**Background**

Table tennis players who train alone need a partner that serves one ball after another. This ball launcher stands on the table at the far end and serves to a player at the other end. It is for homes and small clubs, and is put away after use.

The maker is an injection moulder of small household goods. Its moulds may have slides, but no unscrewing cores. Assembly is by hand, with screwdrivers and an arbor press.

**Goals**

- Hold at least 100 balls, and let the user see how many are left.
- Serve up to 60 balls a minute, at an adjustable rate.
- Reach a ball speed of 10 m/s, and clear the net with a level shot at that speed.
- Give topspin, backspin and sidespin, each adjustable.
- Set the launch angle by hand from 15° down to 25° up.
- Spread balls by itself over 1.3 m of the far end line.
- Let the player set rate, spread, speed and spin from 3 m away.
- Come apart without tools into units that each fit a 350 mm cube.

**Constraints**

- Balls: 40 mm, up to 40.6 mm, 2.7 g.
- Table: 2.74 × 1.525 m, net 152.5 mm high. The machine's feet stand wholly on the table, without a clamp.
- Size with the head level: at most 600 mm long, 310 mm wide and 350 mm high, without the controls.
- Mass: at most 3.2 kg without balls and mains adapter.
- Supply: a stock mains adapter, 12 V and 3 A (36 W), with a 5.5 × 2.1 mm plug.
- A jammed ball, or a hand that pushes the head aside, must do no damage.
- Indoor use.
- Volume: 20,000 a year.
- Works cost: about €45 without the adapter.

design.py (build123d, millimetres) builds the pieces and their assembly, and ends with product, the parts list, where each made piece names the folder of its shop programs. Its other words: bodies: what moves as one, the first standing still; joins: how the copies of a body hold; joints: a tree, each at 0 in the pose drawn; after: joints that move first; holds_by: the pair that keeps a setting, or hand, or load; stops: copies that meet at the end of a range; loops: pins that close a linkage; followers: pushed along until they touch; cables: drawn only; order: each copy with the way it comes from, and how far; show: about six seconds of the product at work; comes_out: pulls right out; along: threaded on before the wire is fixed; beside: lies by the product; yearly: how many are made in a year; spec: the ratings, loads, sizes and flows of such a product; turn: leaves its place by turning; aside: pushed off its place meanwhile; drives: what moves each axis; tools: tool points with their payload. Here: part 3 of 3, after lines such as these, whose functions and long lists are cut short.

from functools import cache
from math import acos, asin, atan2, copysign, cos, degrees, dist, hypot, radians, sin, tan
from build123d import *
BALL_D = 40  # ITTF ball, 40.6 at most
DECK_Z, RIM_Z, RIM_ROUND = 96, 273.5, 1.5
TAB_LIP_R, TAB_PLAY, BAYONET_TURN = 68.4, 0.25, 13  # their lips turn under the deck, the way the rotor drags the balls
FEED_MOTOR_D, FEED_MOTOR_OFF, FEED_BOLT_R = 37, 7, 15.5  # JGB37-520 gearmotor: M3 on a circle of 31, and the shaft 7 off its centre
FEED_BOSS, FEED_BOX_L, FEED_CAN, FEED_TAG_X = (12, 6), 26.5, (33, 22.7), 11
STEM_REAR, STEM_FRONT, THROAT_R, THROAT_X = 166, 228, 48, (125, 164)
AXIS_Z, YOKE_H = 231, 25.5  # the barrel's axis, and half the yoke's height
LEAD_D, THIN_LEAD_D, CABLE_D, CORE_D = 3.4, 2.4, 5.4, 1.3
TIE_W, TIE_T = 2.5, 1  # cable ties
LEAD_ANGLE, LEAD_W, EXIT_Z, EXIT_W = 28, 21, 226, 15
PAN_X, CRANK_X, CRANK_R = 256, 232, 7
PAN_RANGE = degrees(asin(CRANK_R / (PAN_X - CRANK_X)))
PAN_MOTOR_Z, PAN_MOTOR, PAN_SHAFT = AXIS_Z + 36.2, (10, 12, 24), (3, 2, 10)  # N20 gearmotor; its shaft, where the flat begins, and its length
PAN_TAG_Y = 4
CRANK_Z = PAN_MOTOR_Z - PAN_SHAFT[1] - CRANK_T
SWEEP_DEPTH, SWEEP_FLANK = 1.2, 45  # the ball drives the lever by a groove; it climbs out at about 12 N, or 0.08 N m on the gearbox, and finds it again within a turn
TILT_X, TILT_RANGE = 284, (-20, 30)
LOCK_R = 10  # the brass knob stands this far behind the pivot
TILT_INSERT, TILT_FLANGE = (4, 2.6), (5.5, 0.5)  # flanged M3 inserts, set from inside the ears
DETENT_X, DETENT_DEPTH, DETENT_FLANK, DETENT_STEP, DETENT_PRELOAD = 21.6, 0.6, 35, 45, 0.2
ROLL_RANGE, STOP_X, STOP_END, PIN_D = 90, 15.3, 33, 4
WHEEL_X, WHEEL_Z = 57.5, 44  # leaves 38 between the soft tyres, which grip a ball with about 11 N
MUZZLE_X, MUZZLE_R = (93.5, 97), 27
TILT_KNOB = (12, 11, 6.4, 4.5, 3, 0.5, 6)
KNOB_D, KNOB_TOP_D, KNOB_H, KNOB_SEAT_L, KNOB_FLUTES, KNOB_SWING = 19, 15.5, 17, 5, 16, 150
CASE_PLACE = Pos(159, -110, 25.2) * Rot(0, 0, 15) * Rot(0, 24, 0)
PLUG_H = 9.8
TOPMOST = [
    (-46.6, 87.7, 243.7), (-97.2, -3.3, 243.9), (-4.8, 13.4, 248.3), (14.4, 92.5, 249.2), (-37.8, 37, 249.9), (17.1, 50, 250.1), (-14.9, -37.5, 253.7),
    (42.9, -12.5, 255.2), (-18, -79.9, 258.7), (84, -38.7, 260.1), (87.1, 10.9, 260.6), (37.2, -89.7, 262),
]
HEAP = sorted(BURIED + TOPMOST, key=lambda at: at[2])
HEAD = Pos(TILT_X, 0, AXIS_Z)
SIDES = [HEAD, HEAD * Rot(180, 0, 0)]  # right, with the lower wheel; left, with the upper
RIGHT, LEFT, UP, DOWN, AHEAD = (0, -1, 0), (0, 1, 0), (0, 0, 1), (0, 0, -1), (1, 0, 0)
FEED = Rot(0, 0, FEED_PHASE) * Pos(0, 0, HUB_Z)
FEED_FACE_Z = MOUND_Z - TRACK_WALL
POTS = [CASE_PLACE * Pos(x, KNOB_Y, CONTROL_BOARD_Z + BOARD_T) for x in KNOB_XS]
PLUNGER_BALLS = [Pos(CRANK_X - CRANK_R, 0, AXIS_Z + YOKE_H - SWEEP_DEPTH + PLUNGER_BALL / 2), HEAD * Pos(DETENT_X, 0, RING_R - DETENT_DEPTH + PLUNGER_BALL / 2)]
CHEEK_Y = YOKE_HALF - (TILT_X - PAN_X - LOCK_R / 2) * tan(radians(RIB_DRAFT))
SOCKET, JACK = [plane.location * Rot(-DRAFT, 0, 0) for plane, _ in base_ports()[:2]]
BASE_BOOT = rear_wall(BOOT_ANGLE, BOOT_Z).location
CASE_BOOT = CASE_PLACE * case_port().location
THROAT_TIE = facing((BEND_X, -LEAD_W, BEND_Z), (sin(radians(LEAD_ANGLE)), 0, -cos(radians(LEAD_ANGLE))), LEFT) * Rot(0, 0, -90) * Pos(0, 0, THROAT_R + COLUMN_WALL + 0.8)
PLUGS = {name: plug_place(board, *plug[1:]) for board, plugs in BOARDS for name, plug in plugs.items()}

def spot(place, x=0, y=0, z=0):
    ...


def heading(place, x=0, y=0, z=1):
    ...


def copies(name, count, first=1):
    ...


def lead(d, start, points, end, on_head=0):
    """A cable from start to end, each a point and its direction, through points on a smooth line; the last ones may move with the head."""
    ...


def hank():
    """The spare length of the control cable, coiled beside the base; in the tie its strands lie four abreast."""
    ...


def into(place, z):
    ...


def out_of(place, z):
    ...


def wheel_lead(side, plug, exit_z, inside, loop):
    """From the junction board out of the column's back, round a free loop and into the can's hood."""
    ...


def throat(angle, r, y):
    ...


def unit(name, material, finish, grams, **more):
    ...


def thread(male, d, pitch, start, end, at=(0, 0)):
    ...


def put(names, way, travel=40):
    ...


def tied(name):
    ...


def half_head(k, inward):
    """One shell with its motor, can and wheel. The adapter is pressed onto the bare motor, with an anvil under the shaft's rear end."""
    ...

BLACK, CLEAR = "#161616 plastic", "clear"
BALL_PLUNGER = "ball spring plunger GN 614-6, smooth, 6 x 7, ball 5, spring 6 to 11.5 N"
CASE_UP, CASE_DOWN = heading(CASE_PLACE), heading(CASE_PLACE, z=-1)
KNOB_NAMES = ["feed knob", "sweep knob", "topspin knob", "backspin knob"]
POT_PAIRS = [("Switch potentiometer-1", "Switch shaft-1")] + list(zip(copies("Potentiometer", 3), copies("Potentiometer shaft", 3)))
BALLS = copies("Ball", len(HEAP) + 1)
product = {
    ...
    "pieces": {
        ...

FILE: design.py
        "Rotor bush": unit("split double-flange clip bearing 10 x 12 for a wall of 3", "acetal (POM)", "#3a3a3a plastic", 0.3),
        **{f"{name} tie": unit(f"cable tie 2.5 x 100 round {what}", "PA6", BLACK, 0.1) for name, what in (("Column", "the column lead"), ("Pair", "both wheel leads"), ("Motor", "one wheel lead"), ("Hank", "the spare cable"))},
        "Plunger": unit(BALL_PLUNGER, "stainless steel 304", "stainless steel", 0.5),
        "Plunger ball": unit(BALL_PLUNGER, "stainless steel 420", "stainless steel", 0.5),
        "Tilt insert": unit("flanged knurled brass heat-set insert M3", "brass", "brass", 0.2, threads=[thread(False, 3, 0.5, -TILT_FLANGE[1], TILT_INSERT[1])]),
        "Insert": {"bought": "INSERT M4x6"},
        "Foot": {"bought": "FOOT 16x4"},
        "Set screw": {"bought": "ISO4026 M3x4"},
        "Stop pin": {"bought": "ISO2338 4x8"},
        **{name: {"bought": "TAPPING 2.9x9.5"} for name in ("Track screw", "Bottom screw", "Base board screw", "Junction screw", "Can screw")},
        **{name: {"bought": "TAPPING 2.9x13"} for name in ("Column screw", "Head screw", "Control screw")},
        **{name: {"bought": "ISO7045 M3x6"} for name in ("Feed motor screw", "Pivot screw", "Wheel screw")},
        "Rotor screw": {"bought": "ISO7045 M3x8"},
        "Column bolt": {"bought": "ISO7045 M3x20"},
        "Wheel motor screw": {"bought": "ISO7045 M2.5x5"},
        "Column nut": {"bought": "ISO4032 M3"},
        "Ball": unit("table tennis ball 40 mm", "ABS", "#f6f3df plastic", 2.7, prop=True),
    },
    "bodies": {
        "frame": ["Base shell-1"],
        "feeder": ["Feed motor shaft-1", "Feed hub-1", "Set screw-1", "Pocket wheel-1", "Feed rotor-1", "Rotor screw-1", BALLS[-1]],
        "crank": ["Pan motor shaft-1", "Crank-1", "Plunger-1"],
        "crank pin": ["Plunger ball-1"],
        "yoke": ["Yoke-1"],
        "barrel": ["Barrel-1", "Ball spring-1", *copies("Tilt insert", 3), *copies("Pivot screw", 2)],
        "tilt knob": ["Tilt knob-1"],
        "head": [*(c for name in ("Head shell", "Wheel motor", "Motor can", "Motor tie") for c in copies(name, 2)),
                 *(c for name in ("Head screw", "Wheel motor screw", "Can screw") for c in copies(name, 4)), "Stop pin-1", "Plunger-2"],
        "detent": ["Plunger ball-2"],
        **{body: [f"{name}-{k}" for name in ("Wheel motor shaft", "Shaft adapter", "Wheel hub", "Tyre", "Wheel screw")] for k, body in ((1, "lower wheel"), (2, "upper wheel"))},
        **{name: [pair[1], knob] for name, pair, knob in zip(KNOB_NAMES, POT_PAIRS, copies("Knob", 4))},
    },
    "joins": [
        ["Bowl-1", "Base shell-1", "rests"], ["Rotor bush-1", "Base shell-1", "snap"],
        *[[c, "Base shell-1", "press"] for c in copies("Insert", 2)], *[[c, "Barrel-1", "press"] for c in copies("Tilt insert", 3)],
        *[[c, "Bottom cover-1", "glue"] for c in copies("Foot", 4)],
        ["Strain relief-1", "Base shell-1", "snap"], ["Strain relief-2", "Control case-1", "snap"],
        *[[c, "Base board-1", "solder"] for c in ("Cable header-1", "Four-pin header-1", *copies("Two-pin header", 2))],
        *[[c, "Junction board-1", "solder"] for c in ("Four-pin header-2", "Three-pin header-1", *copies("Two-pin header", 2, 3))],
        *[[c, "Control board-1", "solder"] for c in ("Cable header-2", "Power lamp-1", *(pair[0] for pair in POT_PAIRS))],
        ["Crank-1", "Pan motor shaft-1", "press"], ["Plunger-1", "Crank-1", "press"],
        *[[f"Shaft adapter-{k}", f"Wheel motor shaft-{k}", "press"] for k in (1, 2)], *[[f"Tyre-{k}", f"Wheel hub-{k}", "overmould"] for k in (1, 2)],
        *[[knob, pair[1], "press"] for knob, pair in zip(copies("Knob", 4), POT_PAIRS)],
        *[[BALLS[HEAP.index(at)], ball, "rests"] for at in TOPMOST for ball, under in zip(BALLS, HEAP) if 0 < dist(at, under) < BALL_D + 0.1],
    ],
    "joints": [
        {"name": "feed", "type": "hinge", "on": "frame", "moves": "feeder", "at": [0, 0, DECK_Z], "axis": UP},
        {"name": "sweep", "type": "hinge", "on": "frame", "moves": "crank", "at": [CRANK_X, 0, CRANK_Z], "axis": UP},
        {"name": "pan", "type": "hinge", "on": "frame", "moves": "yoke", "at": [PAN_X, 0, AXIS_Z], "axis": UP, "range": [-round(PAN_RANGE), round(PAN_RANGE)]},
        # The pivot screws are run up to a light drag; the knob clamps the left cheek against the barrel's ear
        {"name": "tilt", "type": "hinge", "on": "yoke", "moves": "barrel", "at": spot(HEAD), "axis": RIGHT, "range": TILT_RANGE, "after": {"tilt lock": 180}, "holds_by": ["Tilt knob-1", "Yoke-1"]},
        {"name": "tilt lock", "type": "screw", "on": "barrel", "moves": "tilt knob", "at": spot(HEAD, -LOCK_R, CHEEK_Y), "axis": LEFT, "pitch": TILT_KNOB[5], "range": [0, 2700], "comes_out": True},
        {"name": "roll", "type": "hinge", "on": "barrel", "moves": "head", "at": spot(HEAD, STOP_X), "axis": AHEAD, "range": [-ROLL_RANGE, ROLL_RANGE], "holds_by": ["Plunger ball-2", "Barrel-1"]},
        *[{"name": name, "type": "slide", "on": body, "moves": name, "at": spot(place), "axis": UP, "range": [0, depth + 0.2]}
          for name, body, place, depth in zip(("crank pin", "detent"), ("crank", "head"), PLUNGER_BALLS, (SWEEP_DEPTH, DETENT_DEPTH))],
        {"name": "lower wheel", "type": "hinge", "on": "head", "moves": "lower wheel", "at": spot(HEAD, WHEEL_X, 0, -WHEEL_Z), "axis": LEFT},
        {"name": "upper wheel", "type": "hinge", "on": "head", "moves": "upper wheel", "at": spot(HEAD, WHEEL_X, 0, WHEEL_Z), "axis": RIGHT},
        *[{"name": name, "type": "hinge", "on": "frame", "moves": name, "at": spot(place), "axis": CASE_DOWN, "range": [-KNOB_SWING, KNOB_SWING], "holds_by": list(pair)}
          for name, place, pair in zip(KNOB_NAMES, POTS, POT_PAIRS)],
    ],
    "loops": [{"between": ["yoke", "crank pin"], "type": "slot", "at": [CRANK_X - CRANK_R, 0, AXIS_Z + YOKE_H - 1], "axis": UP, "along": AHEAD}],

    "stops": [*[{"joint": "tilt", "at": end, "between": ["Barrel-1", "Yoke-1"]} for end in TILT_RANGE],
              *[{"joint": "roll", "at": end, "between": ["Stop pin-1", "Barrel-1"]} for end in (-ROLL_RANGE, ROLL_RANGE)]],
    "followers": [{"joint": "crank pin", "between": ["Plunger ball-1", "Yoke-1"], "toward": -1}, {"joint": "detent", "between": ["Plunger ball-2", "Barrel-1"], "toward": -1}],
    # Each peak is what the control board's current limit lets the motor give
    "drives": [
        {"joint": "feed", "by": ["Feed motor-1", "Feed motor shaft-1"], "rated": 0.6, "peak": 0.8, "speed": 23 * 6},
        {"joint": "sweep", "by": ["Pan motor-1", "Pan motor shaft-1"], "rated": 0.12, "peak": 0.14, "speed": 30 * 6},
        *[{"joint": name, "by": [f"Wheel motor-{k}", f"Wheel motor shaft-{k}"], "rated": 0.0058, "peak": 0.0058, "speed": 15000 * 6} for k, name in ((1, "lower wheel"), (2, "upper wheel"))],
    ],
    "tools": [{"on": "Head shell-1", "at": spot(HEAD, MUZZLE_X[1]), "payload_kg": 0.0027}],
    # One rail: 12 V, 3 A from the outside 36 W adapter, through the power socket and the base board's 3 A fuse and reverse-polarity MOSFET to the switch on the feed knob.
    # That switch cuts all four drives. Each motor hangs between the switched rail and its own low-side PWM stage on the control board; none has a brake or an encoder.
    # Each stage starts softly and limits its motor's current, at any setting and at a stall too. The wheels start first, and the rail then gives 2.0 A; it gives about 1 A in play.
    # The feed's stage also cuts its motor when it has stood for half a second, and starts it again only once the switch has been off and on.
    #   control cable, 7 cores of AWG 22: 12 V, ground, switched 12 V and the four motor returns
    #   feed motor, 0.4 A, limited to 0.53 A: a 0.5 A resettable fuse on the base board, and its own two-core lead
    #   pan motor, 0.15 A, limited to 0.17 A, and wheel motors, rated 1.2 A and limited to 1.0 A each: base board, column socket, column lead of 4 cores of AWG 24, junction board, two cores of AWG 26 each
    #   the pan motor has a 0.16 A resettable fuse on the junction board, and a three-pin plug with its middle way empty, which fits neither wheel's header
    # Each lead is drawn as one line with all its cores
    "cables": [
        lead(CABLE_D, out_of(PLUGS["cable"], PLUG_H), [(52, -74, 18), (10, -64, 18), (-42, -26, 26), spot(BASE_BOOT, z=-8), spot(BASE_BOOT, z=23), (-136, -48, 32), (-139, -105, 16), (-130, -160, 8), (-102, -164, 10),
                                                   (-88, -140, 8), *hank(), (-30, -126, 36), (30, -122, 48), spot(CASE_BOOT, z=50), spot(CASE_BOOT, z=23)], into(CASE_BOOT, -6)),
        # The jacket ends at the boot; its cores run on side by side to the far end of the case, and so reach the board while it is still outside
        lead(CORE_D, into(CASE_BOOT, -6), [spot(CASE_PLACE, *at) for at in ((-43, -9, 27), (-20, -11, 27), (20, -11, 27), (42, -8, 29), (49.5, -1.5, 29.5))], into(PLUGS["control"], PLUG_H)),
        lead(LEAD_D, out_of(PLUGS["power"], PLUG_H), [(30, -59, 23), (0, -38, 22), (-50, -8, 36)], (spot(JACK, z=-13), heading(JACK))),
        lead(THIN_LEAD_D, out_of(PLUGS["feed"], PLUG_H), [(53, -46, 20), (50, -30, 14), (30, -11, 10)], ((FEED_TAG_X, -FEED_MOTOR_OFF, FEED_FACE_Z - FEED_BOX_L - FEED_CAN[1] - 2), (-1, 0, 0))),
        lead(LEAD_D, out_of(PLUGS["column"], PLUG_H), [(75, -50, 22), (88, -50, 30)], (spot(SOCKET, z=-13), heading(SOCKET))),
        lead(LEAD_D, out_of(SOCKET, 27), [(165, -55, 45), (161, -74, 68), (142, -86, 96), (134, -74, 115), (131, -42, 121), *[spot(THROAT_TIE, z=z) for z in (-11, -3, TIE_W + 0.5)],
                                          throat(LEAD_ANGLE + 9, THROAT_R + 13, -18), throat(LEAD_ANGLE + 22, THROAT_R + 10, -16), throat(72, THROAT_R + 7, -16), (171.5, -14, 150), (174, -17, 182), (183, -17, 202), (191, -17, 226), (195, -16, 246)], into(PLUGS["riser"], PLUG_H)),
        lead(THIN_LEAD_D, out_of(PLUGS["pan"], PLUG_H), [(213, -12, 279), (219, -14, 289.5), (227, -11.5, 292.5)], ((CRANK_X, -PAN_TAG_Y, PAN_MOTOR_Z + PAN_MOTOR[2] + 1.4), LEFT)),
        wheel_lead(SIDES[1], "upper", EXIT_Z + THIN_LEAD_D / 2, [(192, -14, 267), (184, -14, 238)], [(152, -17, 238), (155, -11, 274), (171, -6, 301), (205, -5, 305), (246, -2, 303), (285, 6, 298), (316, 27, 298)]),
        wheel_lead(SIDES[0], "lower", EXIT_Z - THIN_LEAD_D / 2, [(184, -8, 250), (186, -9, 231)], [(152, -40, 210), (160, -90, 210), (190, -101, 220), (224, -83, 218), (267, -56, 205), (298, -35, 185), (315, -34, 165)]),
    ],
    # The control cable comes finished: each plug goes end first through the hole into which its boot then snaps. The other leads come with their XH plugs, and are soldered
    # to their motors and sockets; the head is wired before it goes into the column. The control board is plugged while it lies outside its case, the other boards
    # once they are in and before bottom cover and lid go on. The plugs are listed with their headers
    "order": [
        {"put": ["Base shell-1"]}, put([*copies("Insert", 2), "Rotor bush-1"], UP),
        put("Column socket-1", heading(SOCKET)), put("Socket nut-1", heading(SOCKET, z=-1), 14),
        put("Power socket-1", heading(JACK)), put("Power socket nut-1", heading(JACK, z=-1), 14), put("Strain relief-1", heading(BASE_BOOT)),
        {"group": "feeder", "steps": [
            {"put": ["Ball track-1"]}, put(["Feed motor-1", "Feed motor shaft-1"], DOWN, 60), put(copies("Feed motor screw", 3), UP),
            put("Feed hub-1", UP), put("Set screw-1", heading(FEED, 1, 0, 0), 8), put("Pocket wheel-1", UP, 60)]},
        put("@feeder", DOWN, 130), put(copies("Track screw", 3), DOWN, 100), put("Feed rotor-1", UP), put("Rotor screw-1", UP),
        {"group": "base board", "steps": [{"put": ["Base board-1"]}, put(["Cable header-1", "Cable plug-1"], DOWN), put(["Four-pin header-1", "Four-pin plug-1"], DOWN),
                                          *[put([f"Two-pin header-{k}", f"Two-pin plug-{k}"], DOWN) for k in (1, 2)]]},
        put("@base board", DOWN, 60), put(copies("Base board screw", 2), DOWN, 60),
        put("Bottom cover-1", DOWN, 50), put(copies("Bottom screw", 4), DOWN, 60), put(copies("Foot", 4), DOWN),
        {"group": "column", "steps": [
            {"put": ["Column shell-1"]},
            {"group": "junction", "steps": [{"put": ["Junction board-1"]}, put(["Four-pin header-2", "Four-pin plug-2"], RIGHT), put(["Three-pin header-1", "Three-pin plug-1"], RIGHT),
                                            *[put([f"Two-pin header-{k}", f"Two-pin plug-{k}"], RIGHT) for k in (3, 4)]]},
            put("@junction", RIGHT, 60), put(copies("Junction screw", 2), RIGHT, 60),
            {"group": "pan drive", "steps": [{"put": ["Crank-1"]}, put(["Plunger-1", "Plunger ball-1"], DOWN), put(["Pan motor-1", "Pan motor shaft-1"], UP)]},
            put("@pan drive", RIGHT, 80),
            {"group": "head", "steps": [
                half_head(2, RIGHT), {"put": ["@half 2"]}, put("Stop pin-1", RIGHT, 60), put(["Plunger-2", "Plunger ball-2"], RIGHT, 60),
                {"group": "joint", "steps": [
                    {"put": ["Barrel-1"]}, put("Ball spring-1", LEFT, 12), put("Tilt insert-1", LEFT, 12), put(copies("Tilt insert", 2, 2), RIGHT, 12),
                    put("Yoke-1", (-1, 0, 0), 50), put("Pivot screw-1", RIGHT), put(["Pivot screw-2", "Tilt knob-1"], LEFT)]},
                {**put("@joint", RIGHT, 80), "aside": {"Plunger ball-2": [0, 0, DETENT_DEPTH + 0.1]}},
                half_head(1, LEFT), put("@half 1", RIGHT, 60), put(copies("Head screw", 2), RIGHT), put(copies("Head screw", 2, 3), LEFT)]},
            {**put("@head", RIGHT, 100), "aside": {"Plunger ball-1": [0, 0, SWEEP_DEPTH + 0.1]}}, tied("Column tie-1"), tied("Pair tie-1"),
            put("Column lid-1", RIGHT, 60), put(copies("Column screw", 5), RIGHT, 60), put(copies("Column nut", 2), LEFT), put(copies("Column bolt", 2), RIGHT, 70)]},
        put("@column", UP, 120), put("Outlet cover-1", UP), put(copies("Thumb screw", 2), UP), put("Column plug-1", heading(SOCKET), 20),
        {"group": "control box", "steps": [
            {"put": ["Control case-1"]}, put("Strain relief-2", heading(CASE_BOOT)),
            {"group": "control board", "steps": [{"put": ["Control board-1"]}, *[put(list(pair), CASE_UP) for pair in POT_PAIRS], put("Power lamp-1", CASE_UP), put(["Cable header-2", "Cable plug-2"], CASE_UP)]},
            put("@control board", CASE_DOWN, 60), put("Control floor-1", CASE_DOWN), put(copies("Control screw", 4), CASE_DOWN), put(copies("Knob", 4), CASE_UP)]},
        put("@control box", RIGHT, 100), tied("Hank tie-1"),
        {**put("Bowl-1", UP, 60), "turn": {"at": [0, 0, DECK_Z], "axis": UP, "angle": -BAYONET_TURN}}, *[put(ball, UP, 200) for ball in (BALLS[-1], *BALLS[:-1])],
    ],
    "show": [
        {"move": {"tilt lock": 180}, "seconds": 0.3}, {"move": {"tilt": 15, "roll": 45}, "seconds": 1}, {"move": {"tilt lock": 0, "feed knob": 90, "sweep knob": 60, "topspin knob": 120, "backspin knob": -60}, "seconds": 0.7},
        {"move": {"feed": 360, "sweep": 540, "upper wheel": 7200, "lower wheel": 3600}, "seconds": 3, "steady": True},
        {"move": {"feed": 480, "sweep": 720, "upper wheel": 9600, "lower wheel": 4800, "roll": -45}, "seconds": 1, "steady": True},
    ],
    "beside": ["Control case-1", "Hank tie-1"],
    "spec": {"grams": 2850, "volts": 12, "watts": 36, "size": [None, None, 306]},
}
